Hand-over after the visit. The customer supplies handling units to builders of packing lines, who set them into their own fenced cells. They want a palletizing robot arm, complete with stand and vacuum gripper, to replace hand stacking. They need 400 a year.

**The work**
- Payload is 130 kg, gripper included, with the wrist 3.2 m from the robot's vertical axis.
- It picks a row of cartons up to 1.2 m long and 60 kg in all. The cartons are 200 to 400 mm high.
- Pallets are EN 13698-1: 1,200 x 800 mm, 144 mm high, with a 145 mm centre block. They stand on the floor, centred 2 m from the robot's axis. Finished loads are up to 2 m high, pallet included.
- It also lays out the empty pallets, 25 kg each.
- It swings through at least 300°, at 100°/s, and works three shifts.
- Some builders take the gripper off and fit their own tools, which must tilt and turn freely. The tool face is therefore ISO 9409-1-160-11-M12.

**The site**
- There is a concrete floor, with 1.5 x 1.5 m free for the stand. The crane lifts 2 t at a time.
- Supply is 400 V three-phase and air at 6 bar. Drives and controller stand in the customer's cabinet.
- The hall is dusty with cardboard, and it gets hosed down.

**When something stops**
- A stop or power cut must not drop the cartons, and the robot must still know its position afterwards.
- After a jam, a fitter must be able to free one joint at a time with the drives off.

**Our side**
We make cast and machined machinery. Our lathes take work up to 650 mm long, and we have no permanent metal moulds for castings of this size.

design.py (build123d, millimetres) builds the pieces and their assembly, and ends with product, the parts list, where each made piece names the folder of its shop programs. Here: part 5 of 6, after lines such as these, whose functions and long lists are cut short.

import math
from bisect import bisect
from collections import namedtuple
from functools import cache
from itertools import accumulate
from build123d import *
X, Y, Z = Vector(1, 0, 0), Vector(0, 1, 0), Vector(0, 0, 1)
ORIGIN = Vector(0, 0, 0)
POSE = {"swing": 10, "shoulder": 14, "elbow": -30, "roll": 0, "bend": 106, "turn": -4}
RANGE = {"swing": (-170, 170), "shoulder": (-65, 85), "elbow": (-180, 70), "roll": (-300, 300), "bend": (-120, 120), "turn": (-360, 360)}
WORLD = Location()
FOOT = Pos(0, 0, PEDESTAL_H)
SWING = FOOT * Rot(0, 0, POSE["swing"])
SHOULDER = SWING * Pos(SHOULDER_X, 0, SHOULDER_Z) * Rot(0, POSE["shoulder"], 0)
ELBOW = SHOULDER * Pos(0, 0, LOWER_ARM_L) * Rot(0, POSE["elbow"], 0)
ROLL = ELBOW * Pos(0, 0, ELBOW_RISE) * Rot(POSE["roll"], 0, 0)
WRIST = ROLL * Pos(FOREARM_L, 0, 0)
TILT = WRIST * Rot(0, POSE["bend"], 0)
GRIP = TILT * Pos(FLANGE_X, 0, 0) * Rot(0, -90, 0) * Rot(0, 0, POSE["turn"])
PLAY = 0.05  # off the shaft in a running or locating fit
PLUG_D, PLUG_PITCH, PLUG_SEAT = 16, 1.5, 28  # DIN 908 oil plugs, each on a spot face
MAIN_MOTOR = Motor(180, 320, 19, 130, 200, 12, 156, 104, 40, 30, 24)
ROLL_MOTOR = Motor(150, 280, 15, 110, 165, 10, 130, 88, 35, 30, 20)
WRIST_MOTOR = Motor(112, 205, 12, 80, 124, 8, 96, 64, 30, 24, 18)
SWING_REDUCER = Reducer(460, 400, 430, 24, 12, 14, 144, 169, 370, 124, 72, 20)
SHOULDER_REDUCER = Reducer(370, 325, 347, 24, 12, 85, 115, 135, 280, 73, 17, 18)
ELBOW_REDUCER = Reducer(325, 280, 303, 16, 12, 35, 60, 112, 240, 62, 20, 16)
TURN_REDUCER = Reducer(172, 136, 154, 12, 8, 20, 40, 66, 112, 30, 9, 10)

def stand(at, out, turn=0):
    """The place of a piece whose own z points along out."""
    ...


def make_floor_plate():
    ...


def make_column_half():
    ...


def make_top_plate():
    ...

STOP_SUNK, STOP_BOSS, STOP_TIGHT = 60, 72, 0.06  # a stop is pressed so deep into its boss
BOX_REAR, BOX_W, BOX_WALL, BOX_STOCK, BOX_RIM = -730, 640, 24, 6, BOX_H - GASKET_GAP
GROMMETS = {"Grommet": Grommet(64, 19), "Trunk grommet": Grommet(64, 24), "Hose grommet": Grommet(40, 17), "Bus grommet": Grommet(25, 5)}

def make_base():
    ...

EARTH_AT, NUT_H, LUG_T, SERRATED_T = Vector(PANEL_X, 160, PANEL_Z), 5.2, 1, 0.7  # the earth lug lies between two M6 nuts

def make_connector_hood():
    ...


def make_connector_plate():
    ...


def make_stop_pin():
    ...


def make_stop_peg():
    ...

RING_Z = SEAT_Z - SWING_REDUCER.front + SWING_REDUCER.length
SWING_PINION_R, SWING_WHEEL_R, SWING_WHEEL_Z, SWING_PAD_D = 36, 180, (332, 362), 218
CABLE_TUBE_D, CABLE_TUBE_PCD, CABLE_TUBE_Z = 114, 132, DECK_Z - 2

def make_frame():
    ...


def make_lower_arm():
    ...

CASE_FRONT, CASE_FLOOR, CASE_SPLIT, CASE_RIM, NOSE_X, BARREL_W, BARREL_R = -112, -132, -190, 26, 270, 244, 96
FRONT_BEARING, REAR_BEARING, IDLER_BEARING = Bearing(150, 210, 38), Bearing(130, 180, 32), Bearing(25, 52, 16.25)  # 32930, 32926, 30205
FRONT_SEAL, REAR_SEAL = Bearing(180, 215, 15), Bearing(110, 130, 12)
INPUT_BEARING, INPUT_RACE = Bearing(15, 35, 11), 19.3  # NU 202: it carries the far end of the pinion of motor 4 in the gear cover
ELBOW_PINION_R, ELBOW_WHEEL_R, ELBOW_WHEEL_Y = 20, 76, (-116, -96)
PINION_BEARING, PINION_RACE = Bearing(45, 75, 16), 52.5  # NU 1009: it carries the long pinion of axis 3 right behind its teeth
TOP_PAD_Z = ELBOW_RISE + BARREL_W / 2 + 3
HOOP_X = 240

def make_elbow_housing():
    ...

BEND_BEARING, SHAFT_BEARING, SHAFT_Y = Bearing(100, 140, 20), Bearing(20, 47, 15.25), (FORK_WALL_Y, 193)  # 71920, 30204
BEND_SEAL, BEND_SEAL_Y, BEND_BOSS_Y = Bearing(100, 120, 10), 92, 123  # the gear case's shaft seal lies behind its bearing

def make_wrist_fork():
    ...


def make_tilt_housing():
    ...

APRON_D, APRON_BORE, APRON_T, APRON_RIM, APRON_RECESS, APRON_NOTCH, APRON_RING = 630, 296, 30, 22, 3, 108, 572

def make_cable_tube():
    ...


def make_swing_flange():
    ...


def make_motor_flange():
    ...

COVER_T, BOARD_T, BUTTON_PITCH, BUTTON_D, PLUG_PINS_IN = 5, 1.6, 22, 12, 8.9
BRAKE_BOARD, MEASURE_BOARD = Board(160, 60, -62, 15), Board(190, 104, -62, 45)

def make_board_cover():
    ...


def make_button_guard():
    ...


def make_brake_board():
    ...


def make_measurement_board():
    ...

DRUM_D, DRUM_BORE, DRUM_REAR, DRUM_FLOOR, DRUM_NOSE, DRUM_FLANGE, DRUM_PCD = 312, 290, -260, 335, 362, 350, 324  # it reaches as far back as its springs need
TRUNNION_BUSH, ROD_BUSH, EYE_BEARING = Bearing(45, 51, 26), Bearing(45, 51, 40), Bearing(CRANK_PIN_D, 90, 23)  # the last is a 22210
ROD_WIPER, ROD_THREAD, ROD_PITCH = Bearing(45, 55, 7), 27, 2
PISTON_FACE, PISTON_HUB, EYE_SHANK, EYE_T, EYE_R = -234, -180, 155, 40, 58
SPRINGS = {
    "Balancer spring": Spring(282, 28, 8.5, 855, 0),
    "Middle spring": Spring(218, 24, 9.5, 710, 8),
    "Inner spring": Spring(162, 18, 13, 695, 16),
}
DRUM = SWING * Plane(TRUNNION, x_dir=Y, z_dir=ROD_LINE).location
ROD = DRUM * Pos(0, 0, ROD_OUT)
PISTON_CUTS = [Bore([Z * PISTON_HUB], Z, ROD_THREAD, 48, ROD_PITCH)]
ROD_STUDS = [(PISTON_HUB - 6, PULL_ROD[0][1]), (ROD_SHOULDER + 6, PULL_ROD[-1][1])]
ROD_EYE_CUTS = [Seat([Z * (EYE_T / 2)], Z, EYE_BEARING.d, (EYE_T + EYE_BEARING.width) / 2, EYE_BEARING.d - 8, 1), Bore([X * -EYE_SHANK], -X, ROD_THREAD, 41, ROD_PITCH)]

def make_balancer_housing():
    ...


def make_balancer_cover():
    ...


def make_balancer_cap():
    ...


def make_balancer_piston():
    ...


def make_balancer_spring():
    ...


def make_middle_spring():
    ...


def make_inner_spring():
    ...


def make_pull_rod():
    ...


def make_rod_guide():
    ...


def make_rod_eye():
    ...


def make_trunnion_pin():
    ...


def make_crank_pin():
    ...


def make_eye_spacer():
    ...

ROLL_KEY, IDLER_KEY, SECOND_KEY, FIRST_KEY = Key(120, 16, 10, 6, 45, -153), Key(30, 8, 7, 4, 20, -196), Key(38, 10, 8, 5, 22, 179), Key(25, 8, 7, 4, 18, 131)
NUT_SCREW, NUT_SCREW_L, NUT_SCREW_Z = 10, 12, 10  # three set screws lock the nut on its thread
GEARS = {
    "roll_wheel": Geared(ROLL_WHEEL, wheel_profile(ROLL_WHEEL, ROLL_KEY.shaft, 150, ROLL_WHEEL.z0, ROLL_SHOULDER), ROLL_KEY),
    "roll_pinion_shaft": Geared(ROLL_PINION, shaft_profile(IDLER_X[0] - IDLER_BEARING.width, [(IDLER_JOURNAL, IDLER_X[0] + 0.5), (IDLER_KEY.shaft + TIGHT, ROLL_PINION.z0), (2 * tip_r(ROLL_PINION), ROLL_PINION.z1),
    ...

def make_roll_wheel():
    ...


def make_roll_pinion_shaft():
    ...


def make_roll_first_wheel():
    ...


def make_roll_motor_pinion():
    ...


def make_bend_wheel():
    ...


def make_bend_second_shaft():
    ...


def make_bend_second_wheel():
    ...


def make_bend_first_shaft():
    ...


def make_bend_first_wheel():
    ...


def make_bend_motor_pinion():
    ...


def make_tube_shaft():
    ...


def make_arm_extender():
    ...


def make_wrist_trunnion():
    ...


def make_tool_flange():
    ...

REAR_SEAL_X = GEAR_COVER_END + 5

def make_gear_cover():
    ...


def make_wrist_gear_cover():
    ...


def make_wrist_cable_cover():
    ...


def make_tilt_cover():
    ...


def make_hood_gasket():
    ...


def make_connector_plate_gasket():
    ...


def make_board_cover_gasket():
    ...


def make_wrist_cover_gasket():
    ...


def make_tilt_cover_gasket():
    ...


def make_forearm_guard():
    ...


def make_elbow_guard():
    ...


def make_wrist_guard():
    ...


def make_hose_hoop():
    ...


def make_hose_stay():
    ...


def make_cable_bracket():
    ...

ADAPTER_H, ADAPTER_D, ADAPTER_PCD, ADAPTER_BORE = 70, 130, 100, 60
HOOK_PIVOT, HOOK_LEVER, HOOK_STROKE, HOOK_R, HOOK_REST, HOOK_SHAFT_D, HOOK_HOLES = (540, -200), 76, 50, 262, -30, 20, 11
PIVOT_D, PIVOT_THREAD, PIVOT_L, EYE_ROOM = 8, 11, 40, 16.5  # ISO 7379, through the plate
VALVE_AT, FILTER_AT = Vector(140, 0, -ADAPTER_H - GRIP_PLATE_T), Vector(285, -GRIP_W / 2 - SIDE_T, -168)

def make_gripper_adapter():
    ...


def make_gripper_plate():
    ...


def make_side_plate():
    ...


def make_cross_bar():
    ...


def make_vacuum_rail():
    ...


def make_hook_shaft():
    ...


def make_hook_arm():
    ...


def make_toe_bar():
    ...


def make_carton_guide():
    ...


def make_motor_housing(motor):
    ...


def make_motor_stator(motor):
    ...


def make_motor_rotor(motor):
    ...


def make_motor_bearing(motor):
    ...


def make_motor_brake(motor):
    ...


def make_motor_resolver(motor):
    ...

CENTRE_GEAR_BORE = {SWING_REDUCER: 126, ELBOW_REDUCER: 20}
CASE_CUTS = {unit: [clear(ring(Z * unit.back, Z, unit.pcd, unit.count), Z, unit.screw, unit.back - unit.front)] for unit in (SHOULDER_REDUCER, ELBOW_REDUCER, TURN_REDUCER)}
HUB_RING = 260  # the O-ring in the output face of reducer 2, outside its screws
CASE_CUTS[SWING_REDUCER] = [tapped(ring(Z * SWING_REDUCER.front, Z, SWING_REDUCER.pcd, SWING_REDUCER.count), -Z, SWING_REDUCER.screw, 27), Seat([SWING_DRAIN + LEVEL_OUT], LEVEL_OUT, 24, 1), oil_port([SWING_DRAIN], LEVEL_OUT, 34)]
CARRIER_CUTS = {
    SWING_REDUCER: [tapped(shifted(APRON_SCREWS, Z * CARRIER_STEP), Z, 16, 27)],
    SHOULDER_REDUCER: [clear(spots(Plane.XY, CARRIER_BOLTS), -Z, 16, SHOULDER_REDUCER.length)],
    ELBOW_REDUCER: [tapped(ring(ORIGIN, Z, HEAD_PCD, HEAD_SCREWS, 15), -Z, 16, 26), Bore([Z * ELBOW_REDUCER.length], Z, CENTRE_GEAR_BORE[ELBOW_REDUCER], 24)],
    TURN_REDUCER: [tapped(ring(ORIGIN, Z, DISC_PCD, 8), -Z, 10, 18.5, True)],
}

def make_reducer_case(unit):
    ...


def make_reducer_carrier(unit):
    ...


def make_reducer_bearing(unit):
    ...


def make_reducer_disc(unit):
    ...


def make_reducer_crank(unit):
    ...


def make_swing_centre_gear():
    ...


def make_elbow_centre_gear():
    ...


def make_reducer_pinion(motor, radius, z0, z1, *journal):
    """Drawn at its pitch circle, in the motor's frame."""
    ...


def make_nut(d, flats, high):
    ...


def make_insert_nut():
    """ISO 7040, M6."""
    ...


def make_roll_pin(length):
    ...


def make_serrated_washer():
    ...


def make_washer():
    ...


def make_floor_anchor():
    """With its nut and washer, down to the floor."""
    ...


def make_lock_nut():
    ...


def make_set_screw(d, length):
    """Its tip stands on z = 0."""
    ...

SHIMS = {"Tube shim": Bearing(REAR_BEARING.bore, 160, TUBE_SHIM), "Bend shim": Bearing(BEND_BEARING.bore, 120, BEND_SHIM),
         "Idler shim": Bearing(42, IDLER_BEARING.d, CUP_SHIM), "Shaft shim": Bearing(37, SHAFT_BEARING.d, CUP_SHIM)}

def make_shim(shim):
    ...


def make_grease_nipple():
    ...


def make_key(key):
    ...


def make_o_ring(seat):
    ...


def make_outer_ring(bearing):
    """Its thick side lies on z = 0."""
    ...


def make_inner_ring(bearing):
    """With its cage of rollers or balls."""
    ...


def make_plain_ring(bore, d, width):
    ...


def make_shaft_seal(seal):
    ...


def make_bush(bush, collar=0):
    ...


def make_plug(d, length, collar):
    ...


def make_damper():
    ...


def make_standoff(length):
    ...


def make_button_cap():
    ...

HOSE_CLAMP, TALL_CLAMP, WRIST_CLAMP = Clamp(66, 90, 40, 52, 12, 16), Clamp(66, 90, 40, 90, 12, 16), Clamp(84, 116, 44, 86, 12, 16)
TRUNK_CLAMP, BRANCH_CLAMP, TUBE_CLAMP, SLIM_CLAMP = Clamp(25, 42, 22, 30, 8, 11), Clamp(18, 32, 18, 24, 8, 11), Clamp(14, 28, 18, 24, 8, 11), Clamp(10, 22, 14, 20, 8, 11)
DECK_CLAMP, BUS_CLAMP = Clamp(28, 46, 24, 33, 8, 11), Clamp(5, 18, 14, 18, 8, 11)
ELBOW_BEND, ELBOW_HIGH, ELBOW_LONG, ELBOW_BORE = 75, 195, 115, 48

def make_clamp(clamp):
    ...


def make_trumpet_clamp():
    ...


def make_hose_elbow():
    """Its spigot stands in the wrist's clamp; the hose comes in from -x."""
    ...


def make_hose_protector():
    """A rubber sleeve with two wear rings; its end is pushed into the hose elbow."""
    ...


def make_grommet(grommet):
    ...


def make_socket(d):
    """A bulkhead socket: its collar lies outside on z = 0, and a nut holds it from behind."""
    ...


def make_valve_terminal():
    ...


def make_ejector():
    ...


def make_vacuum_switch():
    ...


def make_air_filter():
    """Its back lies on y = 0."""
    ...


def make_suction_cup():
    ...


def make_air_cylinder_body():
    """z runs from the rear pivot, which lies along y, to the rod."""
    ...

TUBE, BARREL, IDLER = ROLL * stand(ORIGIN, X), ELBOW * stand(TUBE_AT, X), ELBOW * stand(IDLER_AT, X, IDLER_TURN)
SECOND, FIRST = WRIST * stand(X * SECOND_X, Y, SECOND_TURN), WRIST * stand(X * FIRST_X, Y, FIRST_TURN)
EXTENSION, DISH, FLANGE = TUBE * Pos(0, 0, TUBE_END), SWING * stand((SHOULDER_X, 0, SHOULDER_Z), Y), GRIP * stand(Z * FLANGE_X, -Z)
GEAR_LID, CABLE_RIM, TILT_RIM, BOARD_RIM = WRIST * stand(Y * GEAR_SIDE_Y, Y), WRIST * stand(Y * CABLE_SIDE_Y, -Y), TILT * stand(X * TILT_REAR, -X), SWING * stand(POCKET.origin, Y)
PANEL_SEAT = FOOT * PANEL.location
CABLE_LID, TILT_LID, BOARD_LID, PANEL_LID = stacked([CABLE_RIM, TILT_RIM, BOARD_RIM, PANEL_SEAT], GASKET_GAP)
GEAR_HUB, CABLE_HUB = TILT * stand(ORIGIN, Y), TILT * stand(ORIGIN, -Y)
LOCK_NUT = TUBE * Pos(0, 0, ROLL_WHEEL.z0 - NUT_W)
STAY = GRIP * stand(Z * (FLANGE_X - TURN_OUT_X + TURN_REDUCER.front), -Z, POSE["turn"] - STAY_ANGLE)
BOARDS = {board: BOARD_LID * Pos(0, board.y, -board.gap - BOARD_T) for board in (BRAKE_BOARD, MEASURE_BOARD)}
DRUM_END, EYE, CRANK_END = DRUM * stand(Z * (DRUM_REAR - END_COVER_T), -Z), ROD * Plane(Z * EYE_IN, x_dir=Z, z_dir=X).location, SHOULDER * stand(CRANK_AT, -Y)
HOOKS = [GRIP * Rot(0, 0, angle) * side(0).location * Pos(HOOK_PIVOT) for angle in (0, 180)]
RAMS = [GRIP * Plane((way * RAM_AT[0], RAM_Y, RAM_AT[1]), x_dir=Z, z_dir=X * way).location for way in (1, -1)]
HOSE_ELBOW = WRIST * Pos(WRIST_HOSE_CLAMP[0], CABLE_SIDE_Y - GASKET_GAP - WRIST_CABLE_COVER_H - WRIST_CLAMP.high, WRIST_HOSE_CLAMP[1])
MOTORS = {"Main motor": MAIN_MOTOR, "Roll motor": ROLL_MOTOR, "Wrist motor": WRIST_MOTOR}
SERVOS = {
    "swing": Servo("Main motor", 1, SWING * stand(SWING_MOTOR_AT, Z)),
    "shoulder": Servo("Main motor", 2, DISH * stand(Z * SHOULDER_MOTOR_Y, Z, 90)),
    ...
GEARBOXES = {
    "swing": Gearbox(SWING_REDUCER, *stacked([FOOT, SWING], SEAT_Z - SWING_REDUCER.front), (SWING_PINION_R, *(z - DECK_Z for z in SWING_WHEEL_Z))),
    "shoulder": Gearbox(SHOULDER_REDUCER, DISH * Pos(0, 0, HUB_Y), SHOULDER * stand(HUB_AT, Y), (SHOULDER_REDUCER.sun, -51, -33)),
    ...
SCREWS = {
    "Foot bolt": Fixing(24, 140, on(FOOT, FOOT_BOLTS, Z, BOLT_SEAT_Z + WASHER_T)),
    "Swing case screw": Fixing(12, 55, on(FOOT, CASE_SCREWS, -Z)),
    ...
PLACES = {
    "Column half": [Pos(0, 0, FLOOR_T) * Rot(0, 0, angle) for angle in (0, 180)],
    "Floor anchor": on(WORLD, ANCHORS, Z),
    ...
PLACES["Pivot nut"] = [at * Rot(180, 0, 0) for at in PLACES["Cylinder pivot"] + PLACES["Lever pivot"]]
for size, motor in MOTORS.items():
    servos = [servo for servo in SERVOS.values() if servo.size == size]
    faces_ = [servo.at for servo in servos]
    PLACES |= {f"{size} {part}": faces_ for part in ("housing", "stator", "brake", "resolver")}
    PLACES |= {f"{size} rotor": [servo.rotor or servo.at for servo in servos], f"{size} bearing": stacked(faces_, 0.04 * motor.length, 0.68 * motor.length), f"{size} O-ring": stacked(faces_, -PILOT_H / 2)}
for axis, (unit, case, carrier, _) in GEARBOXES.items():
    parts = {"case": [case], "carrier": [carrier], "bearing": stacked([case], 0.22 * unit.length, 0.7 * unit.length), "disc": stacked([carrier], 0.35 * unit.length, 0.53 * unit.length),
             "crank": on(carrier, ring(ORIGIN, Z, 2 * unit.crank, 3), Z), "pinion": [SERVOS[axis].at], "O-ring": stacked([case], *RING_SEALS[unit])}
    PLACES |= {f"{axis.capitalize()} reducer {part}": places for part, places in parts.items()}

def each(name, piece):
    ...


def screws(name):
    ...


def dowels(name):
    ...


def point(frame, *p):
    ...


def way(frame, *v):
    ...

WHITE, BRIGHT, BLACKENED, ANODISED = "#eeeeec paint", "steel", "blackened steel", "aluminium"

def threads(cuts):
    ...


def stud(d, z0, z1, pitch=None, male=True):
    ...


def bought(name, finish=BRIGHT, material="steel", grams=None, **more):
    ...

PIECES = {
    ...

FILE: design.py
    "Air cylinder body": bought("round air cylinder ISO 6432, 25 x 50, with rod eye, 295 N at 6 bar", "stainless steel", "stainless steel", 220),
    "Air cylinder rod": bought("round air cylinder ISO 6432, 25 x 50, with rod eye, 295 N at 6 bar", "chrome", "stainless steel", 150),
    "Cylinder pivot": bought("shoulder screw ISO 7379 8 x 40, M6, 12.9", BLACKENED, threads=[stud(6, 0, -PIVOT_THREAD)]),
    "Lever pivot": bought("shoulder screw ISO 7379 8 x 30, M6, 12.9", BLACKENED, threads=[stud(6, 0, -PIVOT_THREAD)]),
    "Cylinder spacer": bought("spacer sleeve 8.2 x 15 x 15.5", ANODISED, "aluminium"),
    "Lever spacer": bought("spacer sleeve 8.2 x 15 x 5.5", ANODISED, "aluminium"),
}
for name, kind, grams in (("Front tube", "tapered roller bearing 32930", 3900), ("Rear tube", "tapered roller bearing 32926", 2400), ("Idler", "tapered roller bearing 30205", 150),
                          ("Bend", "angular contact ball bearing 71920, sealed", 800), ("Shaft", "tapered roller bearing 30204", 120), ("Eye", "spherical roller bearing 22210, sealed", 600)):
    PIECES |= {f"{name} bearing {ring_} ring": bought(kind, grams=share * grams) for ring_, share in (("outer", 0.4), ("inner", 0.6))}
for name, kind, grams in (("Pinion", "NU 1009", 260), ("Input", "NU 202", 48)):  # the rollers stay in the outer ring
    PIECES |= {f"{name} bearing {ring_} ring": bought(f"cylindrical roller bearing {kind} C3", grams=share * grams) for ring_, share in (("outer", 0.75), ("inner", 0.25))}
for size, rating, kg in (("Main motor", "5.5 kW, 28 N m, 14 A, with resolver and 24 V brake 40 N m", 27), ("Roll motor", "3 kW, 23 N m, 9 A, with resolver and 24 V brake 30 N m", 17),
                         ("Wrist motor", "2 kW, 12 N m, 5 A, with resolver and 24 V brake 16 N m", 8)):
    shares = {"housing": (0.24, WHITE), "stator": (0.33, "copper"), "rotor": (0.3, BRIGHT), "bearing": (0.015, BRIGHT), "brake": (0.09, BLACKENED), "resolver": (0.01, "brass")}
    PIECES |= {f"{size} {part}": bought(f"AC servo motor 400 V, {rating}", finish, "aluminium" if part == "housing" else "steel", 1000 * kg * share) for part, (share, finish) in shares.items()}
    PIECES[f"{size} O-ring"] = {"bought": f"ORING {MOTORS[size].pilot - 5}x3"}
for axis, rating, kg in (("swing", "hollow, size 500C, 185:1, 4900 N m", 150), ("shoulder", "size 550E, 220:1, 5400 N m", 76), ("elbow", "size 500N, 220:1, 4900 N m", 56), ("turn", "size 60N, 81:1, 630 N m", 8)):
    unit, name, kind = GEARBOXES[axis].unit, f"{axis.capitalize()} reducer", f"cycloidal reducer with input gears, {rating}"
    shares = {"case": 0.31, "carrier": 0.38, "bearing": 0.025, "disc": 0.07, "crank": 0, "pinion": 0, **({"centre gear": 0} if unit in CENTRE_GEAR_BORE else {})}
    PIECES |= {f"{name} {part}": bought(kind, grams=1000 * kg * share) for part, share in shares.items()}
    PIECES[f"{name} case"]["threads"], PIECES[f"{name} carrier"]["threads"] = threads(CASE_CUTS[unit]), threads(CARRIER_CUTS[unit])
    PIECES[f"{name} O-ring"] = {"bought": f"ORING {unit.pilot - 5}x3"}
for name in ("Frame screw", "Elbow carrier screw", "Elbow case screw", "Elbow reducer case"):  # painted over with the arm
    PIECES[name]["finish"] = WHITE
for name, cuts in (("Balancer piston", PISTON_CUTS), ("Rod eye", ROD_EYE_CUTS)):
    PIECES[name]["threads"] = threads(cuts)
PIECES["Pull rod"]["threads"] = [stud(ROD_THREAD, *span, ROD_PITCH) for span in ROD_STUDS]


# ---------------------------------------------------------------- bodies and joints
def named(*names):
    """A name without a number stands for all copies of that piece."""
    return [copy for name in names for copy in ([name] if name[0] == "@" or name[-1].isdigit() else some(name, *range(1, len(PLACES.get(name, "1")) + 1)))]


def some(name, *numbers):
    return [f"{name}-{k}" for k in numbers]


def stator_of(axis):
    size, k = SERVOS[axis][:2]
    return [f"{size} {part}-{k}" for part in ("housing", "stator", "brake", "resolver")] + some(f"{size} bearing", 2 * k - 1, 2 * k)


def part_of(axis, part):
    return f"{SERVOS[axis].size} {part}-{SERVOS[axis].number}"


def pinion_of(axis):
    return f"{axis.capitalize()} {'reducer' if axis in GEARBOXES else 'motor'} pinion-1"


def motor_of(*axes):
    return [name for axis in axes for name in (*stator_of(axis), part_of(axis, "O-ring"), f"{axis.capitalize()} motor screw")]


def reducer_of(axis, *parts):
    return [f"{axis.capitalize()} reducer {part}" for part in parts]


def rings(name, *numbers):
    return some(f"{name} bearing outer ring", *numbers) + some(f"{name} bearing inner ring", *numbers)


CASE, CARRIER = ("case", "bearing", "O-ring"), ("carrier", "disc", "crank")
BODIES = {
    "foot": named("Floor plate"),
    "frame": named("Frame", *reducer_of("swing", *CARRIER), "Swing flange", "Swing flange screw", "Frame O-ring", "Frame screw", "Cable tube", "Cable tube O-ring", "Cable tube screw", *motor_of("swing", "shoulder"), *reducer_of("shoulder", *CASE), "Motor flange",
                   "Shoulder case screw", "Trunnion pin", "Trunnion screw", "Grease nipple", *some("Damper", 1, 2, 3, 4), *some("Oil plug", 1, 2, 11, 12, 13, 14), "Deck clamp", "Bus clamp-2", *some("Branch clamp", 2, 3), "Hose clamp-1", "Grommet", "Bus grommet-2", "Blanking screw",
                   "Board cover", "Board cover gasket", "Board cover screw", "Button cap", "Button guard", "Button guard screw", "Short standoff", "Long standoff", "Brake board", "Brake board screw", "Measurement board", "Measurement board screw"),
    "lower arm": named("Lower arm", *reducer_of("shoulder", *CARRIER), "Hub O-ring", "Shoulder carrier screw", *reducer_of("elbow", *CARRIER), "Elbow carrier screw", "Stop peg-1", *some("Damper", 5, 6),
                       "Crank pin", "Crank pin screw", "Eye spacer", "Eye bearing inner ring", "Trunk clamp-2", *some("Hose clamp", 2, 3)),
    "balancer": named("Balancer housing", "Balancer cover", "Balancer cover screw", "Balancer cap", "Balancer cap screw", "Rod guide", "Rod guide screw", "Rod bush", "Rod wiper", "Trunnion bush", *SPRINGS),
    "pull rod": named("Pull rod", "Balancer piston", "Rod eye", "Eye bearing outer ring"),
    "upper arm": named("Elbow housing", *reducer_of("elbow", *CASE), "Elbow case screw", *motor_of("elbow", "roll"), "Stop peg-2", "Gear cover", "Gear cover screw", "Gear cover dowel", "Front seal", "Rear seal",
                       "Front tube bearing outer ring", "Rear tube bearing outer ring", "Idler bearing outer ring", "Idler shim", "Pinion bearing outer ring", "Input bearing outer ring", *some("Oil plug", 3, 4, 5, 6), "Hose hoop", "Hoop screw", "Elbow guard", "Elbow guard screw", "Tall hose clamp",
                       "Cable bracket", "Bracket screw", "Trunk clamp-3", "Branch clamp-4", "Clamp nut", "Tube clamp-1"),
    "forearm": named("Tube shaft", "Front tube bearing inner ring", "Rear tube bearing inner ring", "Roll wheel", "Roll wheel key", "Tube shim", "Lock nut", "Lock nut screw", "Arm extender", "Extender screw", "Forearm dowel",
                     "Forearm guard", "Guard screw", "Guard crown screw", "Guard nut", "Wrist fork", "Wrist screw", *motor_of("bend"), "Bend bearing outer ring", "Shaft bearing outer ring", "Wrist gear cover", "Wrist gear cover screw",
                     "Wrist cover dowel", "Wrist cover gasket", "Wrist cable cover", "Wrist cable cover screw", *some("Oil plug", 7, 8), "Tube clamp-2", "Slim clamp-1", "Wrist hose clamp", "Hose elbow",
                     "Bend seal", "Shaft shim", "Wrist guard", "Wrist guard screw", "Hose protector"),
    "wrist": named("Tilt housing", "Bend wheel", "Bend wheel screw", "Bend wheel dowel", "Wrist trunnion", "Wrist trunnion screw", "Bend bearing inner ring", *motor_of("turn"), *reducer_of("turn", *CASE), "Turn case screw",
                   "Tilt cover", "Tilt cover gasket", "Tilt cover screw", *some("Oil plug", 9, 10), "Bend shim", "Slim clamp-2", "Hose stay", "Stay screw", "Trumpet clamp"),
    "gripper": named("Tool flange", *reducer_of("turn", *CARRIER), "Tool flange screw", "Tool dowel", "Gripper adapter", "Adapter screw", "Gripper plate", "Gripper plate screw", "Side plate", "Side plate screw",
                     "Cross bar", "Vacuum rail", "Rail screw", "Rail plug", "Ejector", "Suction cup", "Carton guide", "Valve terminal", "Valve screw", "Air filter", "Filter screw", "Hook bush",
                     "Cylinder spacer", "Cylinder pivot", *some("Pivot nut", 1, 2), "Vacuum switch", "Gripper dowel", "Branch clamp-5"),
    "roll idler": named("Roll pinion shaft", "Roll first wheel", "Idler key", "Idler bearing inner ring"),
    "bend second shaft": named("Bend second shaft", "Bend second wheel", "Second wheel key", *some("Shaft bearing inner ring", 1, 2)),
    "bend first shaft": named("Bend first shaft", "Bend first wheel", "Wrist key", *some("Shaft bearing inner ring", 3, 4)),
    **{f"{axis} centre gear": named(*reducer_of(axis, "centre gear")) for axis in ("swing", "elbow")},
    **{f"{axis} rotor": [part_of(axis, "rotor"), pinion_of(axis), part_of(axis, "pin")] for axis in SERVOS},
}
BODIES["elbow rotor"] += named("Pinion bearing inner ring")
BODIES["roll rotor"] += named("Input bearing inner ring")
ENDS = {"front": 1, "rear": 2}
for end, k in ENDS.items():
    four = range(4 * k - 3, 4 * k + 1)
    BODIES[f"{end} hook"] = [f"{name}-{k}" for name in ("Hook shaft", "Toe bar", "Lever spacer", "Lever pivot")] + some("Hook arm", 2 * k - 1, 2 * k) + some("Hook shaft screw", *four) + some("Toe bar screw", *four) + some("Pivot nut", k + 2)
    BODIES |= {f"{end} cylinder": some("Air cylinder body", k), f"{end} ram": some("Air cylinder rod", k)}


def joint(name, on_, frame, moves=None, kind="hinge", **more):
    """A joint about, or along, the z of frame."""
    return {"name": name, "type": kind, "on": on_, "moves": moves or name, "at": point(frame), "axis": way(frame, Z), **more}


LINKS = ["foot", "frame", "lower arm", "upper arm", "forearm", "wrist", "gripper"]
AXES = dict(zip(POSE, (SWING, DISH, GEARBOXES["elbow"].case, TUBE, GEAR_HUB, GRIP)))
JOINTS = [
    *(joint(axis, LINKS[k], frame, LINKS[k + 1], range=[limit - POSE[axis] for limit in RANGE[axis]]) for k, (axis, frame) in enumerate(AXES.items())),
    *(joint(f"{axis} rotor", LINKS[k], SERVOS[axis].at) for axis, k in zip(SERVOS, (1, 1, 3, 3, 4, 5))),
    joint("swing centre gear", "frame", SWING * Pos(0, 0, RING_Z)),
    joint("elbow centre gear", "upper arm", AXES["elbow"]),
    joint("roll idler", "upper arm", IDLER),
    joint("bend second shaft", "forearm", SECOND),
    joint("bend first shaft", "forearm", FIRST),
    joint("balancer", "frame", DRUM * stand(ORIGIN, X)),
    joint("pull rod", "balancer", ROD, kind="slide"),
    *(row for end, k in ENDS.items() for row in (joint(f"{end} hook", "gripper", HOOKS[k - 1]), joint(f"{end} cylinder", "gripper", RAMS[k - 1] * stand(ORIGIN, Y)),
                                                 joint(f"{end} ram", f"{end} cylinder", RAMS[k - 1], kind="slide", range=[0, HOOK_STROKE]))),
]


def mesh(follows, drive, pinion, wheel, sense=-1):
    teeth = [GEARS[name.lower().replace(" ", "_")].gear.teeth for name in (pinion, wheel)]
    return {"follows": follows, "drive": drive, "ratio": sense * teeth[1] / teeth[0], "between": named(pinion, wheel)}


def stage(axis, follows, drive, ratio, *parts):
    return {"follows": f"{axis} {follows}", "drive": f"{axis} {drive}".strip(), "ratio": ratio, "between": [f"{name}-1" for name in reducer_of(axis, *parts)], "unit": True}

COUPLES = [
    stage("swing", "centre gear", "", 37, "centre gear", "crank"),
    stage("swing", "rotor", "centre gear", -SWING_WHEEL_R / SWING_PINION_R, "pinion", "centre gear"),
    stage("shoulder", "rotor", "", 220, "pinion", "crank"),
    stage("elbow", "centre gear", "", -58, "centre gear", "crank"),
    stage("elbow", "rotor", "centre gear", -ELBOW_WHEEL_R / ELBOW_PINION_R, "pinion", "centre gear"),
    mesh("roll idler", "roll", "Roll pinion shaft", "Roll wheel"),
    mesh("roll rotor", "roll idler", "Roll motor pinion", "Roll first wheel"),
    mesh("bend second shaft", "bend", "Bend second shaft", "Bend wheel"),
    mesh("bend first shaft", "bend second shaft", "Bend first shaft", "Bend second wheel"),
    mesh("bend rotor", "bend first shaft", "Bend motor pinion", "Bend first wheel", 1),
    stage("turn", "rotor", "", 81, "pinion", "crank"),
]


def joined(how, host, *names):
    return [[copy, named(host)[0], how] for copy in named(*names)]


# The rod's two threads take thread lock, and the faces of the two gear covers and of the bend wheel take flange sealant
JOINS = [
    *joined("weld", "Floor plate", "Column half"), *joined("weld", "Top plate", "Column half"), *joined("weld", "Column half-1", "Column half-2"),
    *joined("press", "Top plate", "Foot dowel"),
    *joined("press", "Base", "Stop pin"), *joined("press", "Lower arm", "Stop peg-1"), *joined("press", "Elbow housing", "Stop peg-2"),
    *joined("press", "Base", "Trunk grommet", "Hose grommet", "Bus grommet-1"), *joined("press", "Frame", "Grommet", "Bus grommet-2"),
    *joined("press", "Board cover", "Button cap"),
    *joined("press", "Balancer housing", "Trunnion bush"),
    *joined("press", "Rod guide", "Rod bush", "Rod wiper"),
    *joined("press", "Rod eye", "Eye bearing outer ring"),
    *joined("press", "Elbow housing", "Front tube bearing outer ring", "Rear tube bearing outer ring", "Idler bearing outer ring-2", "Pinion bearing outer ring", "Front seal", "Gear cover dowel"),
    *joined("press", "Gear cover", "Idler bearing outer ring-1", "Input bearing outer ring", "Rear seal"),
    *joined("press", "Roll motor pinion", "Input bearing inner ring"),
    *joined("press", "Elbow reducer pinion", "Pinion bearing inner ring"),
    *joined("press", "Tube shaft", "Front tube bearing inner ring", "Rear tube bearing inner ring", "Roll wheel", "Forearm dowel-1"),
    *joined("press", "Roll pinion shaft", "Roll first wheel", "Idler bearing inner ring"),
    *joined("press", "Arm extender", "Forearm dowel-2"),
    *joined("press", "Wrist fork", "Bend bearing outer ring", "Bend seal", *some("Shaft bearing outer ring", 1, 3), "Wrist cover dowel"),
    *joined("press", "Wrist gear cover", *some("Shaft bearing outer ring", 2, 4)),
    *joined("press", "Tilt housing", "Bend wheel dowel"),
    *joined("press", "Bend second shaft", "Bend second wheel", *some("Shaft bearing inner ring", 1, 2)),
    *joined("press", "Bend first shaft", "Bend first wheel", *some("Shaft bearing inner ring", 3, 4)),
    *joined("press", "Bend wheel", "Bend bearing inner ring-1"),
    *joined("press", "Wrist trunnion", "Bend bearing inner ring-2"),
    *joined("clamp", "Wrist hose clamp", "Hose elbow"),
    *joined("press", "Hose elbow", "Hose protector"),
    *joined("press", "Tool flange", "Tool dowel"),
    *joined("press", "Gripper adapter", "Gripper dowel"),
    *joined("press", "Side plate-1", *some("Hook bush", 1, 2)), *joined("press", "Side plate-2", *some("Hook bush", 3, 4)),
    *([pinion_of(axis), part_of(axis, "rotor"), "press"] for axis in SERVOS),
    *([part_of(axis, "pin"), part_of(axis, "rotor"), "press"] for axis in SERVOS),
]


# ---------------------------------------------------------------- order of assembly
def put(frame, side_, travel, *names):
    """One step for each name; a list goes in as one."""
    return [{"put": named(*([name] if isinstance(name, str) else name)), "from": way(frame, side_), "travel": travel} for name in names]


def led(frame, name, *moves):
    return [{"put": named(name), "path": [way(frame, move) for move in moves]}]


def fit(*names, travel=None, sense=1):
    """Each of these goes in along its own axis."""
    steps = {}
    for copy in named(*names):
        name, k = copy.rsplit("-", 1)
        out = way(PLACES[name][int(k) - 1], Z * sense)
        step = {"put": [], "from": out, "travel": travel or (SCREWS[name].length + 2 if name in SCREWS else 45)}
        steps.setdefault((name, *(round(c, 3) for c in out)), step)["put"].append(copy)
    return list(steps.values())


def sidled(name, frame, lift, far, abeam=False):
    """Each copy comes in toward the z of frame, or abeam along its y, and then along its own axis."""
    steps = []
    for copy, at in zip(named(name), PLACES[name]):
        spot = (frame.inverse() * at).position
        steps.append({"put": [copy], "path": [way(at, Z * lift), way(frame, Vector(0 if abeam else spot.X, spot.Y).normalized() * far)]})
    return steps


def group(name, first, *steps):
    return [{"group": name, "steps": [{"put": named(*first)}, *(step for some_ in steps for step in some_)]}]


def servo_steps(axis, *more):
    """The motor gets its O-ring, its pinion and what sits on that on the bench, and goes in with them."""
    at, name = SERVOS[axis].at, f"{axis} motor"
    bench = group(name, [*stator_of(axis), part_of(axis, "rotor")], put(at, -Z, 60, part_of(axis, "O-ring"), pinion_of(axis), *more), fit(part_of(axis, "pin")))
    return bench + put(at, Z, 400, f"@{name}") + fit(f"{axis.capitalize()} motor screw")


def reducer_group(axis, ring_side, *steps):
    gearbox = GEARBOXES[axis]
    parts = reducer_of(axis, *CASE[:2], *CARRIER, *["centre gear"] * (gearbox.unit is ELBOW_REDUCER))
    return group(f"{axis} reducer", parts, put(gearbox.case, ring_side, 80, *reducer_of(axis, "O-ring")), *steps)


ORDER = [
    {"put": named("Floor plate")}, *fit("Floor anchor"), *put(WORLD, Z, 1100, "Column half-1", "Column half-2", "Top plate"), *fit("Foot dowel"),

    # axis 1 is built upside down
    *reducer_group("swing", -Z, put(SWING, Z, 100, "Swing flange"), fit("Swing flange screw"), put(SWING, Z, 80, "Swing reducer centre gear"), fit("Frame O-ring", "Oil plug-15", travel=80)),
    *group("foot", ["Frame"], put(FOOT, -Z, 300, "@swing reducer"), fit("Frame screw"), put(FOOT, -Z, 300, "Base"), fit("Swing case screw", "Trunk clamp-1", "Branch clamp-1", "Bus clamp-1")),
    *put(FOOT, Z, 300, "@foot"), *sidled("Foot washer", FOOT, 145, 900), *sidled("Foot bolt", FOOT, 145, 900, abeam=True), *fit("Stop pin", travel=STOP_SUNK + 5),
    *group("connectors", ["Connector plate"], fit("Power socket", "Signal socket", "Air bulkhead", "Power socket nut", "Socket nut", "Earth stud", "Earth washer-1", "Earth nut-1")),
    *put(FOOT, -X, 80, "Connector plate gasket", "@connectors"), *fit("Connector plate screw", "Trunk grommet", "Hose grommet", "Bus grommet"),
    *group("cable tube", ["Cable tube"], put(SWING, -Z, 260, "Cable tube O-ring-2", "Cable tube O-ring-1")),
    *led(SWING, "@cable tube", Z * 275, X * -900), *fit("Cable tube screw", *some("Oil plug", 1, 2, 14), *some("Damper", 1, 2, 3, 4), "Deck clamp", "Bus clamp-2", *some("Branch clamp", 2, 3), "Hose clamp-1", "Grommet", "Blanking screw"),
    *servo_steps("swing"),

    # axis 2
    *reducer_group("shoulder", Z, fit("Hub O-ring", sense=-1)), *put(SWING, Y, 400, "@shoulder reducer"),
    *group("lower arm", ["Lower arm"], led(SHOULDER, "Trunk clamp-2", Y * -14, Vector(-60, -5, -330), Y * -300), fit(*some("Damper", 5, 6), *some("Hose clamp", 2, 3))),
    *led(SWING, "@lower arm", Y * -12, Z * 700), *fit("Shoulder carrier screw"), *fit("Stop peg-1", travel=STOP_SUNK + 5),
    *led(SWING, "Motor flange", Y * 45, Z * 500), *fit("Shoulder case screw", *some("Oil plug", 11, 12, 13)), *servo_steps("shoulder"),

    # the balancer is closed in a press
    *group("rod guide", ["Rod guide"], fit("Rod bush", "Rod wiper", travel=55)),
    *group("piston", ["Balancer piston"], put(ROD, Z, 60, "Pull rod")),
    *group("eye", ["Rod eye"], put(EYE, Z, 50, rings("Eye", 1)), fit("Eye spacer")),
    *group("balancer", ["Balancer housing"], fit("Trunnion bush"), put(DRUM, Z, 260, "@rod guide"), fit("Rod guide screw"), put(DRUM, -Z, 700, *SPRINGS, "@piston", "Balancer cover"),
           fit("Balancer cover screw"), put(DRUM, Z, 60, "@eye"), put(DRUM, -Z, 40, "Balancer cap"), fit("Balancer cap screw")),
    *put(DRUM, -Z, 900, "@balancer"), *fit("Trunnion pin", travel=90), *fit("Trunnion screw", "Grease nipple"),
    *led(SWING, "Crank pin", Y * -120, Vector(-200, 0, 300)), *led(SWING, "Crank pin screw", Y * -110, Vector(-500, 0, 700)),

    # axes 3 and 4
    *reducer_group("elbow", Z),
    *group("idler", ["Roll pinion shaft"], fit("Idler key"), put(IDLER, -Z, 60, "Roll first wheel", rings("Idler", 1))),
    *group("gear cover", ["Gear cover"], put(ELBOW, X, 70, "Rear seal", "Input bearing outer ring"), fit("Idler shim-1", *some("Oil plug", 5, 6), "Tube clamp-1")),
    *group("upper arm", ["Elbow housing"], put(ELBOW, X, 560, rings("Front tube", 1), "Front seal", "Tube shaft"), put(ELBOW, -X, 200, rings("Rear tube", 1), "Tube shim", "Idler shim-2", rings("Idler", 2)),
           led(ELBOW, "Roll wheel key", Y * 14, X * -150), put(ELBOW, -X, 160, "Roll wheel", "Lock nut"), fit("Lock nut screw", travel=20), put(ELBOW, -X, 160, "@idler"),
           fit("Gear cover dowel"), put(ELBOW, -X, 100, "@gear cover"), fit("Gear cover screw"), servo_steps("roll", "Input bearing inner ring"),
           put(ELBOW, -Y, 150, "Pinion bearing outer ring", "@elbow reducer"), fit("Elbow case screw"), fit("Stop peg-2", travel=STOP_SUNK + 5), servo_steps("elbow", "Pinion bearing inner ring"), put(ELBOW, -Z, 100, "Cable bracket"),
           fit("Bracket screw", *some("Oil plug", 3, 4), "Trunk clamp-3", "Branch clamp-4"), led(ELBOW, "Clamp nut", Z * 20, X * -400), put(ELBOW, Z, 200, "Elbow guard", "Hose hoop"), fit("Elbow guard screw", "Hoop screw", "Tall hose clamp")),
    *put(ELBOW, Y, 400, "@upper arm"), *fit("Elbow carrier screw", "Forearm dowel-1"),
    *put(ROLL, X, 100, "Arm extender"), *sidled("Extender screw", TUBE, 47, 150), *fit("Forearm dowel-2"),

    # axes 5 and 6
    *reducer_group("turn", Z),
    *group("tilt", ["Tilt housing"], put(TILT, X, 80, "@turn reducer", "Hose stay"), fit("Turn case screw", "Stay screw", "Trumpet clamp"),
           put(TILT, X, 40, "Tool flange"), fit("Tool flange screw", "Tool dowel", *some("Oil plug", 9, 10)), servo_steps("turn")),
    *group("second shaft", ["Bend second shaft"], fit("Second wheel key"), put(SECOND, Z, 60, "Bend second wheel", rings("Shaft", 2))),
    *group("first shaft", ["Bend first shaft"], fit("Wrist key"), put(FIRST, -Z, 70, "Bend first wheel")),
    *group("wrist gear cover", ["Wrist gear cover"], fit(*some("Shaft shim", 2, 4))),
    *group("wrist", ["Wrist fork"], led(WRIST, "Tube clamp-2", Y * 30, X * -150), put(WRIST, X, 400, "@tilt"), put(WRIST, -Y, 100, rings("Bend", 2), "Bend shim", "Wrist trunnion"), fit("Wrist trunnion screw", "Slim clamp"),
           put(WRIST, Y, 120, "Bend wheel dowel", "Bend seal", rings("Bend", 1), some("Shaft shim", 1, 3), rings("Shaft", 1), rings("Shaft", 3), "Bend wheel"), fit("Bend wheel screw"),
           put(WRIST, Y, 120, "@first shaft", "@second shaft", rings("Shaft", 4)), fit("Wrist cover dowel"), put(WRIST, Y, 80, "@wrist gear cover"), fit("Wrist gear cover screw", *some("Oil plug", 7, 8))),
    *put(ROLL, X, 100, "@wrist"), *sidled("Wrist screw", TUBE, 47, 150), *fit("Forearm guard", travel=200), *fit("Guard crown screw", "Guard screw", "Guard nut", "Earth washer-2", "Earth nut-2"),

    # the harness is drawn in and clamped through the empty window of motor 5; that motor is plugged outside and goes in, and the covers close
    *servo_steps("bend"),
    *put(TILT_LID, Z, 120, "Tilt cover gasket", "Tilt cover"), *fit("Tilt cover screw"),
    *put(CABLE_LID, Z, 80, "Wrist cover gasket", "Wrist cable cover"), *fit("Wrist cable cover screw"), *put(CABLE_LID, Z, 200, "Wrist guard"), *fit("Wrist guard screw", "Wrist hose clamp"),
    *put(HOSE_ELBOW, Z, 100, "Hose elbow"), *put(HOSE_ELBOW, -X, 60, "Hose protector"),
    *group("boards", ["Board cover"], fit("Button cap"), fit("Short standoff", "Long standoff", sense=-1), put(BOARD_LID, -Z, 60, "Brake board"), fit("Brake board screw"),
           put(BOARD_LID, -Z, 40, "Measurement board"), fit("Measurement board screw")),
    *put(BOARD_LID, Z, 150, "Board cover gasket", "@boards"), *fit("Board cover screw"), *put(BOARD_LID, Z, 40, "Button guard"), *fit("Button guard screw"),

    # the gripper is built aside and goes on at the tool flange
    *group("rails", ["Vacuum rail-2"], fit("Cross bar"), put(GRIP, -Z, 80, some("Vacuum rail", 1, 3)), fit("Rail screw", "Rail plug", "Ejector", "Vacuum switch"), fit("Suction cup", sense=-1)),
    *group("gripper plate", ["Gripper plate"], fit("Branch clamp-5")),
    *group("gripper", ["Gripper adapter"], fit("Gripper dowel"), put(GRIP, -Z, 60, "@gripper plate"), fit("Gripper plate screw"), put(GRIP, -Z, 40, "Valve terminal"), fit("Valve screw"),
           put(GRIP, -Y, 60, "Side plate-1"), put(GRIP, Y, 60, "Side plate-2"), put(GRIP, -Z, 100, "@rails"), put(GRIP, Y, 60, "Carton guide"), fit("Side plate screw", "Hook bush"),
           put(GRIP, -Y, 320, "Hook shaft", some("Hook arm", 1, 4), "Air filter"), put(GRIP, Y, 40, some("Hook arm", 2, 3)), fit("Hook shaft screw", "Filter screw"),
           put(GRIP, -Z, 80, "Toe bar"), fit("Toe bar screw", "Cylinder spacer", "Lever spacer"),
           put(GRIP, -Y, 60, *([f"Air cylinder body-{k}", f"Air cylinder rod-{k}"] for k in ENDS.values())), fit("Cylinder pivot", "Lever pivot", travel=60),
           led(GRIP, "Pivot nut-1", Y * 40, X * 600), led(GRIP, "Pivot nut-2", Y * 40, X * -110, Y * 500), fit(*some("Pivot nut", 3, 4), travel=15)),
    *put(GRIP, -Z, 60, "@gripper"), *led(GRIP, "Adapter screw", Z * -150, Y * -500),
    *put(FOOT, Z, 40, "Hood gasket"), *led(FOOT, "Connector hood", Z * 10, X * -450), *fit("Hood screw"),
]

if __name__ == "__main__":
    assembly = Compound(children=[
        WORLD * make_floor_plate(),  # Floor plate-1
        *each("Floor anchor", make_floor_anchor()),  # Floor anchor
        *each("Column half", make_column_half()),  # Column half
        FOOT * make_top_plate(),  # Top plate-1
        *dowels("Foot dowel"),  # Foot dowel
        FOOT * make_base(),  # Base-1
        *each("Foot washer", make_washer()),  # Foot washer
        *screws("Foot bolt"),  # Foot bolt
        *each("Stop pin", make_stop_pin()),  # Stop pin
        PANEL_LID * make_connector_plate(),  # Connector plate-1
        PANEL_SEAT * make_connector_plate_gasket(),  # Connector plate gasket-1
        FOOT * Pos(0, 0, BOX_RIM) * make_hood_gasket(),  # Hood gasket-1
        *each("Trunk grommet", make_grommet(GROMMETS["Trunk grommet"])),  # Trunk grommet
        *each("Hose grommet", make_grommet(GROMMETS["Hose grommet"])),  # Hose grommet
        *each("Bus grommet", make_grommet(GROMMETS["Bus grommet"])),  # Bus grommet
        *each("Power socket", make_socket(50)),  # Power socket
        *each("Signal socket", make_socket(20)),  # Signal socket
        *each("Air bulkhead", make_socket(20)),  # Air bulkhead
        *each("Power socket nut", make_nut(50, 60, 5)),  # Power socket nut
        *each("Socket nut", make_nut(20, 27, 5)),  # Socket nut
        FOOT * make_connector_hood(),  # Connector hood-1
        *screws("Connector plate screw"),  # Connector plate screw
        *screws("Earth stud"),  # Earth stud
        *each("Earth washer", make_serrated_washer()),  # Earth washer
        *each("Earth nut", make_nut(6, 10, NUT_H)),  # Earth nut
        *screws("Hood screw"),  # Hood screw

        *each("Swing reducer case", make_reducer_case(SWING_REDUCER)),  # Swing reducer case
        *each("Swing reducer carrier", make_reducer_carrier(SWING_REDUCER)),  # Swing reducer carrier
        *each("Swing reducer bearing", make_reducer_bearing(SWING_REDUCER)),  # Swing reducer bearing
        *each("Swing reducer disc", make_reducer_disc(SWING_REDUCER)),  # Swing reducer disc
        *each("Swing reducer crank", make_reducer_crank(SWING_REDUCER)),  # Swing reducer crank
        *each("Swing reducer pinion", make_reducer_pinion(MAIN_MOTOR, *GEARBOXES["swing"].pinion)),  # Swing reducer pinion
        *each("Swing reducer O-ring", make_o_ring(SWING_REDUCER.pilot)),  # Swing reducer O-ring
        GEARBOXES["swing"].carrier * make_swing_centre_gear(),  # Swing reducer centre gear-1
        SWING * make_frame(),  # Frame-1
        SWING * make_swing_flange(),  # Swing flange-1
        *screws("Swing flange screw"),  # Swing flange screw
        *each("Frame O-ring", make_o_ring(APRON_RING + 5)),  # Frame O-ring
        SWING * make_cable_tube(),  # Cable tube-1
        *each("Cable tube O-ring", make_o_ring(CABLE_TUBE_D)),  # Cable tube O-ring
        *screws("Swing case screw"),  # Swing case screw
        *screws("Frame screw"),  # Frame screw
        *screws("Blanking screw"),  # Blanking screw
        *screws("Cable tube screw"),  # Cable tube screw
        *screws("Swing motor screw"),  # Swing motor screw
        BOARD_LID * make_board_cover(),  # Board cover-1
        BOARD_RIM * make_board_cover_gasket(),  # Board cover gasket-1
        BOARDS[BRAKE_BOARD] * make_brake_board(),  # Brake board-1
        BOARDS[MEASURE_BOARD] * make_measurement_board(),  # Measurement board-1
        *each("Short standoff", make_standoff(BRAKE_BOARD.gap)),  # Short standoff
        *each("Long standoff", make_standoff(MEASURE_BOARD.gap)),  # Long standoff
        *each("Button cap", make_button_cap()),  # Button cap
        BOARD_LID * Pos(0, 0, COVER_T) * make_button_guard(),  # Button guard-1
        *screws("Button guard screw"),  # Button guard screw
        *each("Grommet", make_grommet(GROMMETS["Grommet"])),  # Grommet
        *screws("Board cover screw"),  # Board cover screw
        *screws("Brake board screw"),  # Brake board screw
        *screws("Measurement board screw"),  # Measurement board screw

        *each("Shoulder reducer case", make_reducer_case(SHOULDER_REDUCER)),  # Shoulder reducer case
        *each("Shoulder reducer carrier", make_reducer_carrier(SHOULDER_REDUCER)),  # Shoulder reducer carrier
        *each("Shoulder reducer bearing", make_reducer_bearing(SHOULDER_REDUCER)),  # Shoulder reducer bearing
        *each("Shoulder reducer disc", make_reducer_disc(SHOULDER_REDUCER)),  # Shoulder reducer disc
        *each("Shoulder reducer crank", make_reducer_crank(SHOULDER_REDUCER)),  # Shoulder reducer crank
        *each("Shoulder reducer pinion", make_reducer_pinion(MAIN_MOTOR, *GEARBOXES["shoulder"].pinion)),  # Shoulder reducer pinion
        *each("Shoulder reducer O-ring", make_o_ring(SHOULDER_REDUCER.pilot)),  # Shoulder reducer O-ring
        *each("Hub O-ring", make_o_ring(HUB_RING + 5)),  # Hub O-ring
        DISH * make_motor_flange(),  # Motor flange-1
        SHOULDER * make_lower_arm(),  # Lower arm-1
        *screws("Shoulder carrier screw"),  # Shoulder carrier screw
        *screws("Shoulder case screw"),  # Shoulder case screw
        *screws("Shoulder motor screw"),  # Shoulder motor screw

        DRUM * make_balancer_housing(),  # Balancer housing-1
        DRUM * Pos(0, 0, DRUM_REAR) * make_balancer_cover(),  # Balancer cover-1
        DRUM_END * make_balancer_cap(),  # Balancer cap-1
        DRUM * make_rod_guide(),  # Rod guide-1
        ROD * make_balancer_piston(),  # Balancer piston-1
        ROD * Pos(0, 0, PISTON_FACE + SPRINGS["Balancer spring"].step) * make_balancer_spring(),  # Balancer spring-1
        ROD * Pos(0, 0, PISTON_FACE + SPRINGS["Middle spring"].step) * make_middle_spring(),  # Middle spring-1
        ROD * Pos(0, 0, PISTON_FACE + SPRINGS["Inner spring"].step) * make_inner_spring(),  # Inner spring-1
        ROD * make_pull_rod(),  # Pull rod-1
        EYE * make_rod_eye(),  # Rod eye-1
        CRANK_END * make_crank_pin(),  # Crank pin-1
        *each("Eye spacer", make_eye_spacer()),  # Eye spacer
        *each("Trunnion pin", make_trunnion_pin()),  # Trunnion pin
        *each("Trunnion bush", make_bush(TRUNNION_BUSH, 3)),  # Trunnion bush
        *each("Rod bush", make_bush(ROD_BUSH)),  # Rod bush
        *each("Rod wiper", make_shaft_seal(ROD_WIPER)),  # Rod wiper
        *each("Grease nipple", make_grease_nipple()),  # Grease nipple
        *each("Eye bearing outer ring", make_outer_ring(EYE_BEARING)),  # Eye bearing outer ring
        *each("Eye bearing inner ring", make_inner_ring(EYE_BEARING)),  # Eye bearing inner ring
        *screws("Balancer cover screw"),  # Balancer cover screw
        *screws("Balancer cap screw"),  # Balancer cap screw
        *screws("Rod guide screw"),  # Rod guide screw
        *screws("Trunnion screw"),  # Trunnion screw
        *screws("Crank pin screw"),  # Crank pin screw

        *each("Elbow reducer case", make_reducer_case(ELBOW_REDUCER)),  # Elbow reducer case
        *each("Elbow reducer carrier", make_reducer_carrier(ELBOW_REDUCER)),  # Elbow reducer carrier
        *each("Elbow reducer bearing", make_reducer_bearing(ELBOW_REDUCER)),  # Elbow reducer bearing
        *each("Elbow reducer disc", make_reducer_disc(ELBOW_REDUCER)),  # Elbow reducer disc
        *each("Elbow reducer crank", make_reducer_crank(ELBOW_REDUCER)),  # Elbow reducer crank
        *each("Elbow reducer pinion", make_reducer_pinion(MAIN_MOTOR, *GEARBOXES["elbow"].pinion)),  # Elbow reducer pinion
        *each("Elbow reducer O-ring", make_o_ring(ELBOW_REDUCER.pilot)),  # Elbow reducer O-ring
        GEARBOXES["elbow"].carrier * make_elbow_centre_gear(),  # Elbow reducer centre gear-1
        ELBOW * make_elbow_housing(),  # Elbow housing-1
        *each("Pinion bearing outer ring", make_plain_ring(PINION_RACE + PLAY, PINION_BEARING.d, PINION_BEARING.width)),  # Pinion bearing outer ring
        *each("Pinion bearing inner ring", make_plain_ring(PINION_BEARING.bore, PINION_RACE, PINION_BEARING.width)),  # Pinion bearing inner ring
        ELBOW * make_gear_cover(),  # Gear cover-1
        ELBOW * make_cable_bracket(),  # Cable bracket-1
        ELBOW * Pos(HOOP_X, 0, TOP_PAD_Z) * make_hose_hoop(),  # Hose hoop-1
        ELBOW * make_elbow_guard(),  # Elbow guard-1
        *screws("Elbow guard screw"),  # Elbow guard screw
        *dowels("Gear cover dowel"),  # Gear cover dowel
        *screws("Elbow carrier screw"),  # Elbow carrier screw
        *screws("Elbow case screw"),  # Elbow case screw
        *screws("Elbow motor screw"),  # Elbow motor screw
        *screws("Gear cover screw"),  # Gear cover screw
        *screws("Bracket screw"),  # Bracket screw
        *screws("Hoop screw"),  # Hoop screw

        SERVOS["roll"].rotor * make_roll_motor_pinion(),  # Roll motor pinion-1
        *each("Input bearing outer ring", make_plain_ring(INPUT_RACE + PLAY, INPUT_BEARING.d, INPUT_BEARING.width)),  # Input bearing outer ring
        *each("Input bearing inner ring", make_plain_ring(INPUT_BEARING.bore, INPUT_RACE, INPUT_BEARING.width)),  # Input bearing inner ring
        IDLER * make_roll_first_wheel(),  # Roll first wheel-1
        IDLER * make_roll_pinion_shaft(),  # Roll pinion shaft-1
        TUBE * make_roll_wheel(),  # Roll wheel-1
        TUBE * make_tube_shaft(),  # Tube shaft-1
        LOCK_NUT * make_lock_nut(),  # Lock nut-1
        *each("Lock nut screw", make_set_screw(NUT_SCREW, NUT_SCREW_L)),  # Lock nut screw
        *each("Tube shim", make_shim(SHIMS["Tube shim"])),  # Tube shim
        *each("Idler shim", make_shim(SHIMS["Idler shim"])),  # Idler shim
        BARREL * stand(Z * NOSE_X, -Z) * make_shaft_seal(FRONT_SEAL),  # Front seal-1
        BARREL * Pos(0, 0, REAR_SEAL_X) * make_shaft_seal(REAR_SEAL),  # Rear seal-1
        *each("Roll wheel key", make_key(ROLL_KEY)),  # Roll wheel key
        *each("Idler key", make_key(IDLER_KEY)),  # Idler key
        *each("Front tube bearing outer ring", make_outer_ring(FRONT_BEARING)),  # Front tube bearing outer ring
        *each("Front tube bearing inner ring", make_inner_ring(FRONT_BEARING)),  # Front tube bearing inner ring
        *each("Rear tube bearing outer ring", make_outer_ring(REAR_BEARING)),  # Rear tube bearing outer ring
        *each("Rear tube bearing inner ring", make_inner_ring(REAR_BEARING)),  # Rear tube bearing inner ring
        *each("Idler bearing outer ring", make_outer_ring(IDLER_BEARING)),  # Idler bearing outer ring
        *each("Idler bearing inner ring", make_inner_ring(IDLER_BEARING)),  # Idler bearing inner ring
        EXTENSION * make_arm_extender(),  # Arm extender-1
        *each("Forearm guard", make_forearm_guard()),  # Forearm guard
        *each("Guard nut", make_insert_nut()),  # Guard nut
        *dowels("Forearm dowel"),  # Forearm dowel
        *screws("Roll motor screw"),  # Roll motor screw
        *screws("Extender screw"),  # Extender screw
        *screws("Wrist screw"),  # Wrist screw
        *screws("Guard screw"),  # Guard screw
        *screws("Guard crown screw"),  # Guard crown screw

        WRIST * make_wrist_fork(),  # Wrist fork-1
        GEAR_LID * make_wrist_gear_cover(),  # Wrist gear cover-1
        CABLE_LID * make_wrist_cable_cover(),  # Wrist cable cover-1
        CABLE_RIM * make_wrist_cover_gasket(),  # Wrist cover gasket-1
        CABLE_LID * make_wrist_guard(),  # Wrist guard-1
        *screws("Wrist guard screw"),  # Wrist guard screw
        SERVOS["bend"].rotor * make_bend_motor_pinion(),  # Bend motor pinion-1
        FIRST * make_bend_first_wheel(),  # Bend first wheel-1
        FIRST * make_bend_first_shaft(),  # Bend first shaft-1
        SECOND * make_bend_second_wheel(),  # Bend second wheel-1
        SECOND * make_bend_second_shaft(),  # Bend second shaft-1
        GEAR_HUB * make_bend_wheel(),  # Bend wheel-1
        CABLE_HUB * make_wrist_trunnion(),  # Wrist trunnion-1
        *each("Wrist key", make_key(FIRST_KEY)),  # Wrist key
        *each("Second wheel key", make_key(SECOND_KEY)),  # Second wheel key
        *each("Bend seal", make_shaft_seal(BEND_SEAL)),  # Bend seal
        *each("Bend shim", make_shim(SHIMS["Bend shim"])),  # Bend shim
        *each("Shaft shim", make_shim(SHIMS["Shaft shim"])),  # Shaft shim
        *each("Bend bearing outer ring", make_outer_ring(BEND_BEARING)),  # Bend bearing outer ring
        *each("Bend bearing inner ring", make_inner_ring(BEND_BEARING)),  # Bend bearing inner ring
        *each("Shaft bearing outer ring", make_outer_ring(SHAFT_BEARING)),  # Shaft bearing outer ring
        *each("Shaft bearing inner ring", make_inner_ring(SHAFT_BEARING)),  # Shaft bearing inner ring
        *dowels("Wrist cover dowel"),  # Wrist cover dowel
        *dowels("Bend wheel dowel"),  # Bend wheel dowel
        *screws("Bend motor screw"),  # Bend motor screw
        *screws("Bend wheel screw"),  # Bend wheel screw
        *screws("Wrist trunnion screw"),  # Wrist trunnion screw
        *screws("Wrist gear cover screw"),  # Wrist gear cover screw
        *screws("Wrist cable cover screw"),  # Wrist cable cover screw

        TILT * make_tilt_housing(),  # Tilt housing-1
        TILT_LID * make_tilt_cover(),  # Tilt cover-1
        TILT_RIM * make_tilt_cover_gasket(),  # Tilt cover gasket-1
        *each("Turn reducer case", make_reducer_case(TURN_REDUCER)),  # Turn reducer case
        *each("Turn reducer carrier", make_reducer_carrier(TURN_REDUCER)),  # Turn reducer carrier
        *each("Turn reducer bearing", make_reducer_bearing(TURN_REDUCER)),  # Turn reducer bearing
        *each("Turn reducer disc", make_reducer_disc(TURN_REDUCER)),  # Turn reducer disc
        *each("Turn reducer crank", make_reducer_crank(TURN_REDUCER)),  # Turn reducer crank
        *each("Turn reducer pinion", make_reducer_pinion(WRIST_MOTOR, *GEARBOXES["turn"].pinion)),  # Turn reducer pinion
        *each("Turn reducer O-ring", make_o_ring(TURN_REDUCER.pilot)),  # Turn reducer O-ring
        FLANGE * make_tool_flange(),  # Tool flange-1
        *dowels("Tool dowel"),  # Tool dowel
        *screws("Turn motor screw"),  # Turn motor screw
        *screws("Turn case screw"),  # Turn case screw
        STAY * make_hose_stay(),  # Hose stay-1
        *screws("Stay screw"),  # Stay screw
        *screws("Tilt cover screw"),  # Tilt cover screw
        *screws("Tool flange screw"),  # Tool flange screw

        *each("Main motor housing", make_motor_housing(MAIN_MOTOR)),  # Main motor housing
        *each("Main motor stator", make_motor_stator(MAIN_MOTOR)),  # Main motor stator
        *each("Main motor rotor", make_motor_rotor(MAIN_MOTOR)),  # Main motor rotor
        *each("Main motor bearing", make_motor_bearing(MAIN_MOTOR)),  # Main motor bearing
        *each("Main motor brake", make_motor_brake(MAIN_MOTOR)),  # Main motor brake
        *each("Main motor resolver", make_motor_resolver(MAIN_MOTOR)),  # Main motor resolver
        *each("Main motor O-ring", make_o_ring(MAIN_MOTOR.pilot)),  # Main motor O-ring
        *each("Main motor pin", make_roll_pin(MAIN_MOTOR.shaft)),  # Main motor pin
        *each("Roll motor housing", make_motor_housing(ROLL_MOTOR)),  # Roll motor housing
        *each("Roll motor stator", make_motor_stator(ROLL_MOTOR)),  # Roll motor stator
        *each("Roll motor rotor", make_motor_rotor(ROLL_MOTOR)),  # Roll motor rotor
        *each("Roll motor bearing", make_motor_bearing(ROLL_MOTOR)),  # Roll motor bearing
        *each("Roll motor brake", make_motor_brake(ROLL_MOTOR)),  # Roll motor brake
        *each("Roll motor resolver", make_motor_resolver(ROLL_MOTOR)),  # Roll motor resolver
        *each("Roll motor O-ring", make_o_ring(ROLL_MOTOR.pilot)),  # Roll motor O-ring
        *each("Roll motor pin", make_roll_pin(ROLL_MOTOR.shaft)),  # Roll motor pin
        *each("Wrist motor housing", make_motor_housing(WRIST_MOTOR)),  # Wrist motor housing
        *each("Wrist motor stator", make_motor_stator(WRIST_MOTOR)),  # Wrist motor stator
        *each("Wrist motor rotor", make_motor_rotor(WRIST_MOTOR)),  # Wrist motor rotor
        *each("Wrist motor bearing", make_motor_bearing(WRIST_MOTOR)),  # Wrist motor bearing
        *each("Wrist motor brake", make_motor_brake(WRIST_MOTOR)),  # Wrist motor brake
        *each("Wrist motor resolver", make_motor_resolver(WRIST_MOTOR)),  # Wrist motor resolver
        *each("Wrist motor O-ring", make_o_ring(WRIST_MOTOR.pilot)),  # Wrist motor O-ring
        *each("Wrist motor pin", make_roll_pin(WRIST_MOTOR.shaft)),  # Wrist motor pin

        *each("Stop peg", make_stop_peg()),  # Stop peg
        *each("Damper", make_damper()),  # Damper
        *each("Oil plug", make_plug(PLUG_D, 12, 21)),  # Oil plug
        *each("Trunk clamp", make_clamp(TRUNK_CLAMP)),  # Trunk clamp
        *each("Deck clamp", make_clamp(DECK_CLAMP)),  # Deck clamp
        *each("Bus clamp", make_clamp(BUS_CLAMP)),  # Bus clamp
        *each("Branch clamp", make_clamp(BRANCH_CLAMP)),  # Branch clamp
        *each("Trumpet clamp", make_trumpet_clamp()),  # Trumpet clamp
        *each("Tube clamp", make_clamp(TUBE_CLAMP)),  # Tube clamp
        *each("Slim clamp", make_clamp(SLIM_CLAMP)),  # Slim clamp
        *each("Hose clamp", make_clamp(HOSE_CLAMP)),  # Hose clamp
        *each("Tall hose clamp", make_clamp(TALL_CLAMP)),  # Tall hose clamp
        *each("Wrist hose clamp", make_clamp(WRIST_CLAMP)),  # Wrist hose clamp
        *each("Clamp nut", make_nut(8, 13, 6.8)),  # Clamp nut
        HOSE_ELBOW * make_hose_elbow(),  # Hose elbow-1
        HOSE_ELBOW * stand((-ELBOW_LONG, 0, ELBOW_HIGH), -X) * make_hose_protector(),  # Hose protector-1

        GRIP * make_gripper_adapter(),  # Gripper adapter-1
        GRIP * Pos(0, 0, -ADAPTER_H) * make_gripper_plate(),  # Gripper plate-1
        GRIP * Pos(VALVE_AT) * make_valve_terminal(),  # Valve terminal-1
        GRIP * Pos(FILTER_AT) * make_air_filter(),  # Air filter-1
        *each("Side plate", make_side_plate()),  # Side plate
        *each("Cross bar", make_cross_bar()),  # Cross bar
        *each("Vacuum rail", make_vacuum_rail()),  # Vacuum rail
        *each("Ejector", make_ejector()),  # Ejector
        *each("Vacuum switch", make_vacuum_switch()),  # Vacuum switch
        *each("Suction cup", make_suction_cup()),  # Suction cup
        *each("Carton guide", make_carton_guide()),  # Carton guide
        *each("Hook shaft", make_hook_shaft()),  # Hook shaft
        *each("Hook arm", make_hook_arm()),  # Hook arm
        *each("Toe bar", make_toe_bar()),  # Toe bar
        *each("Air cylinder body", make_air_cylinder_body()),  # Air cylinder body
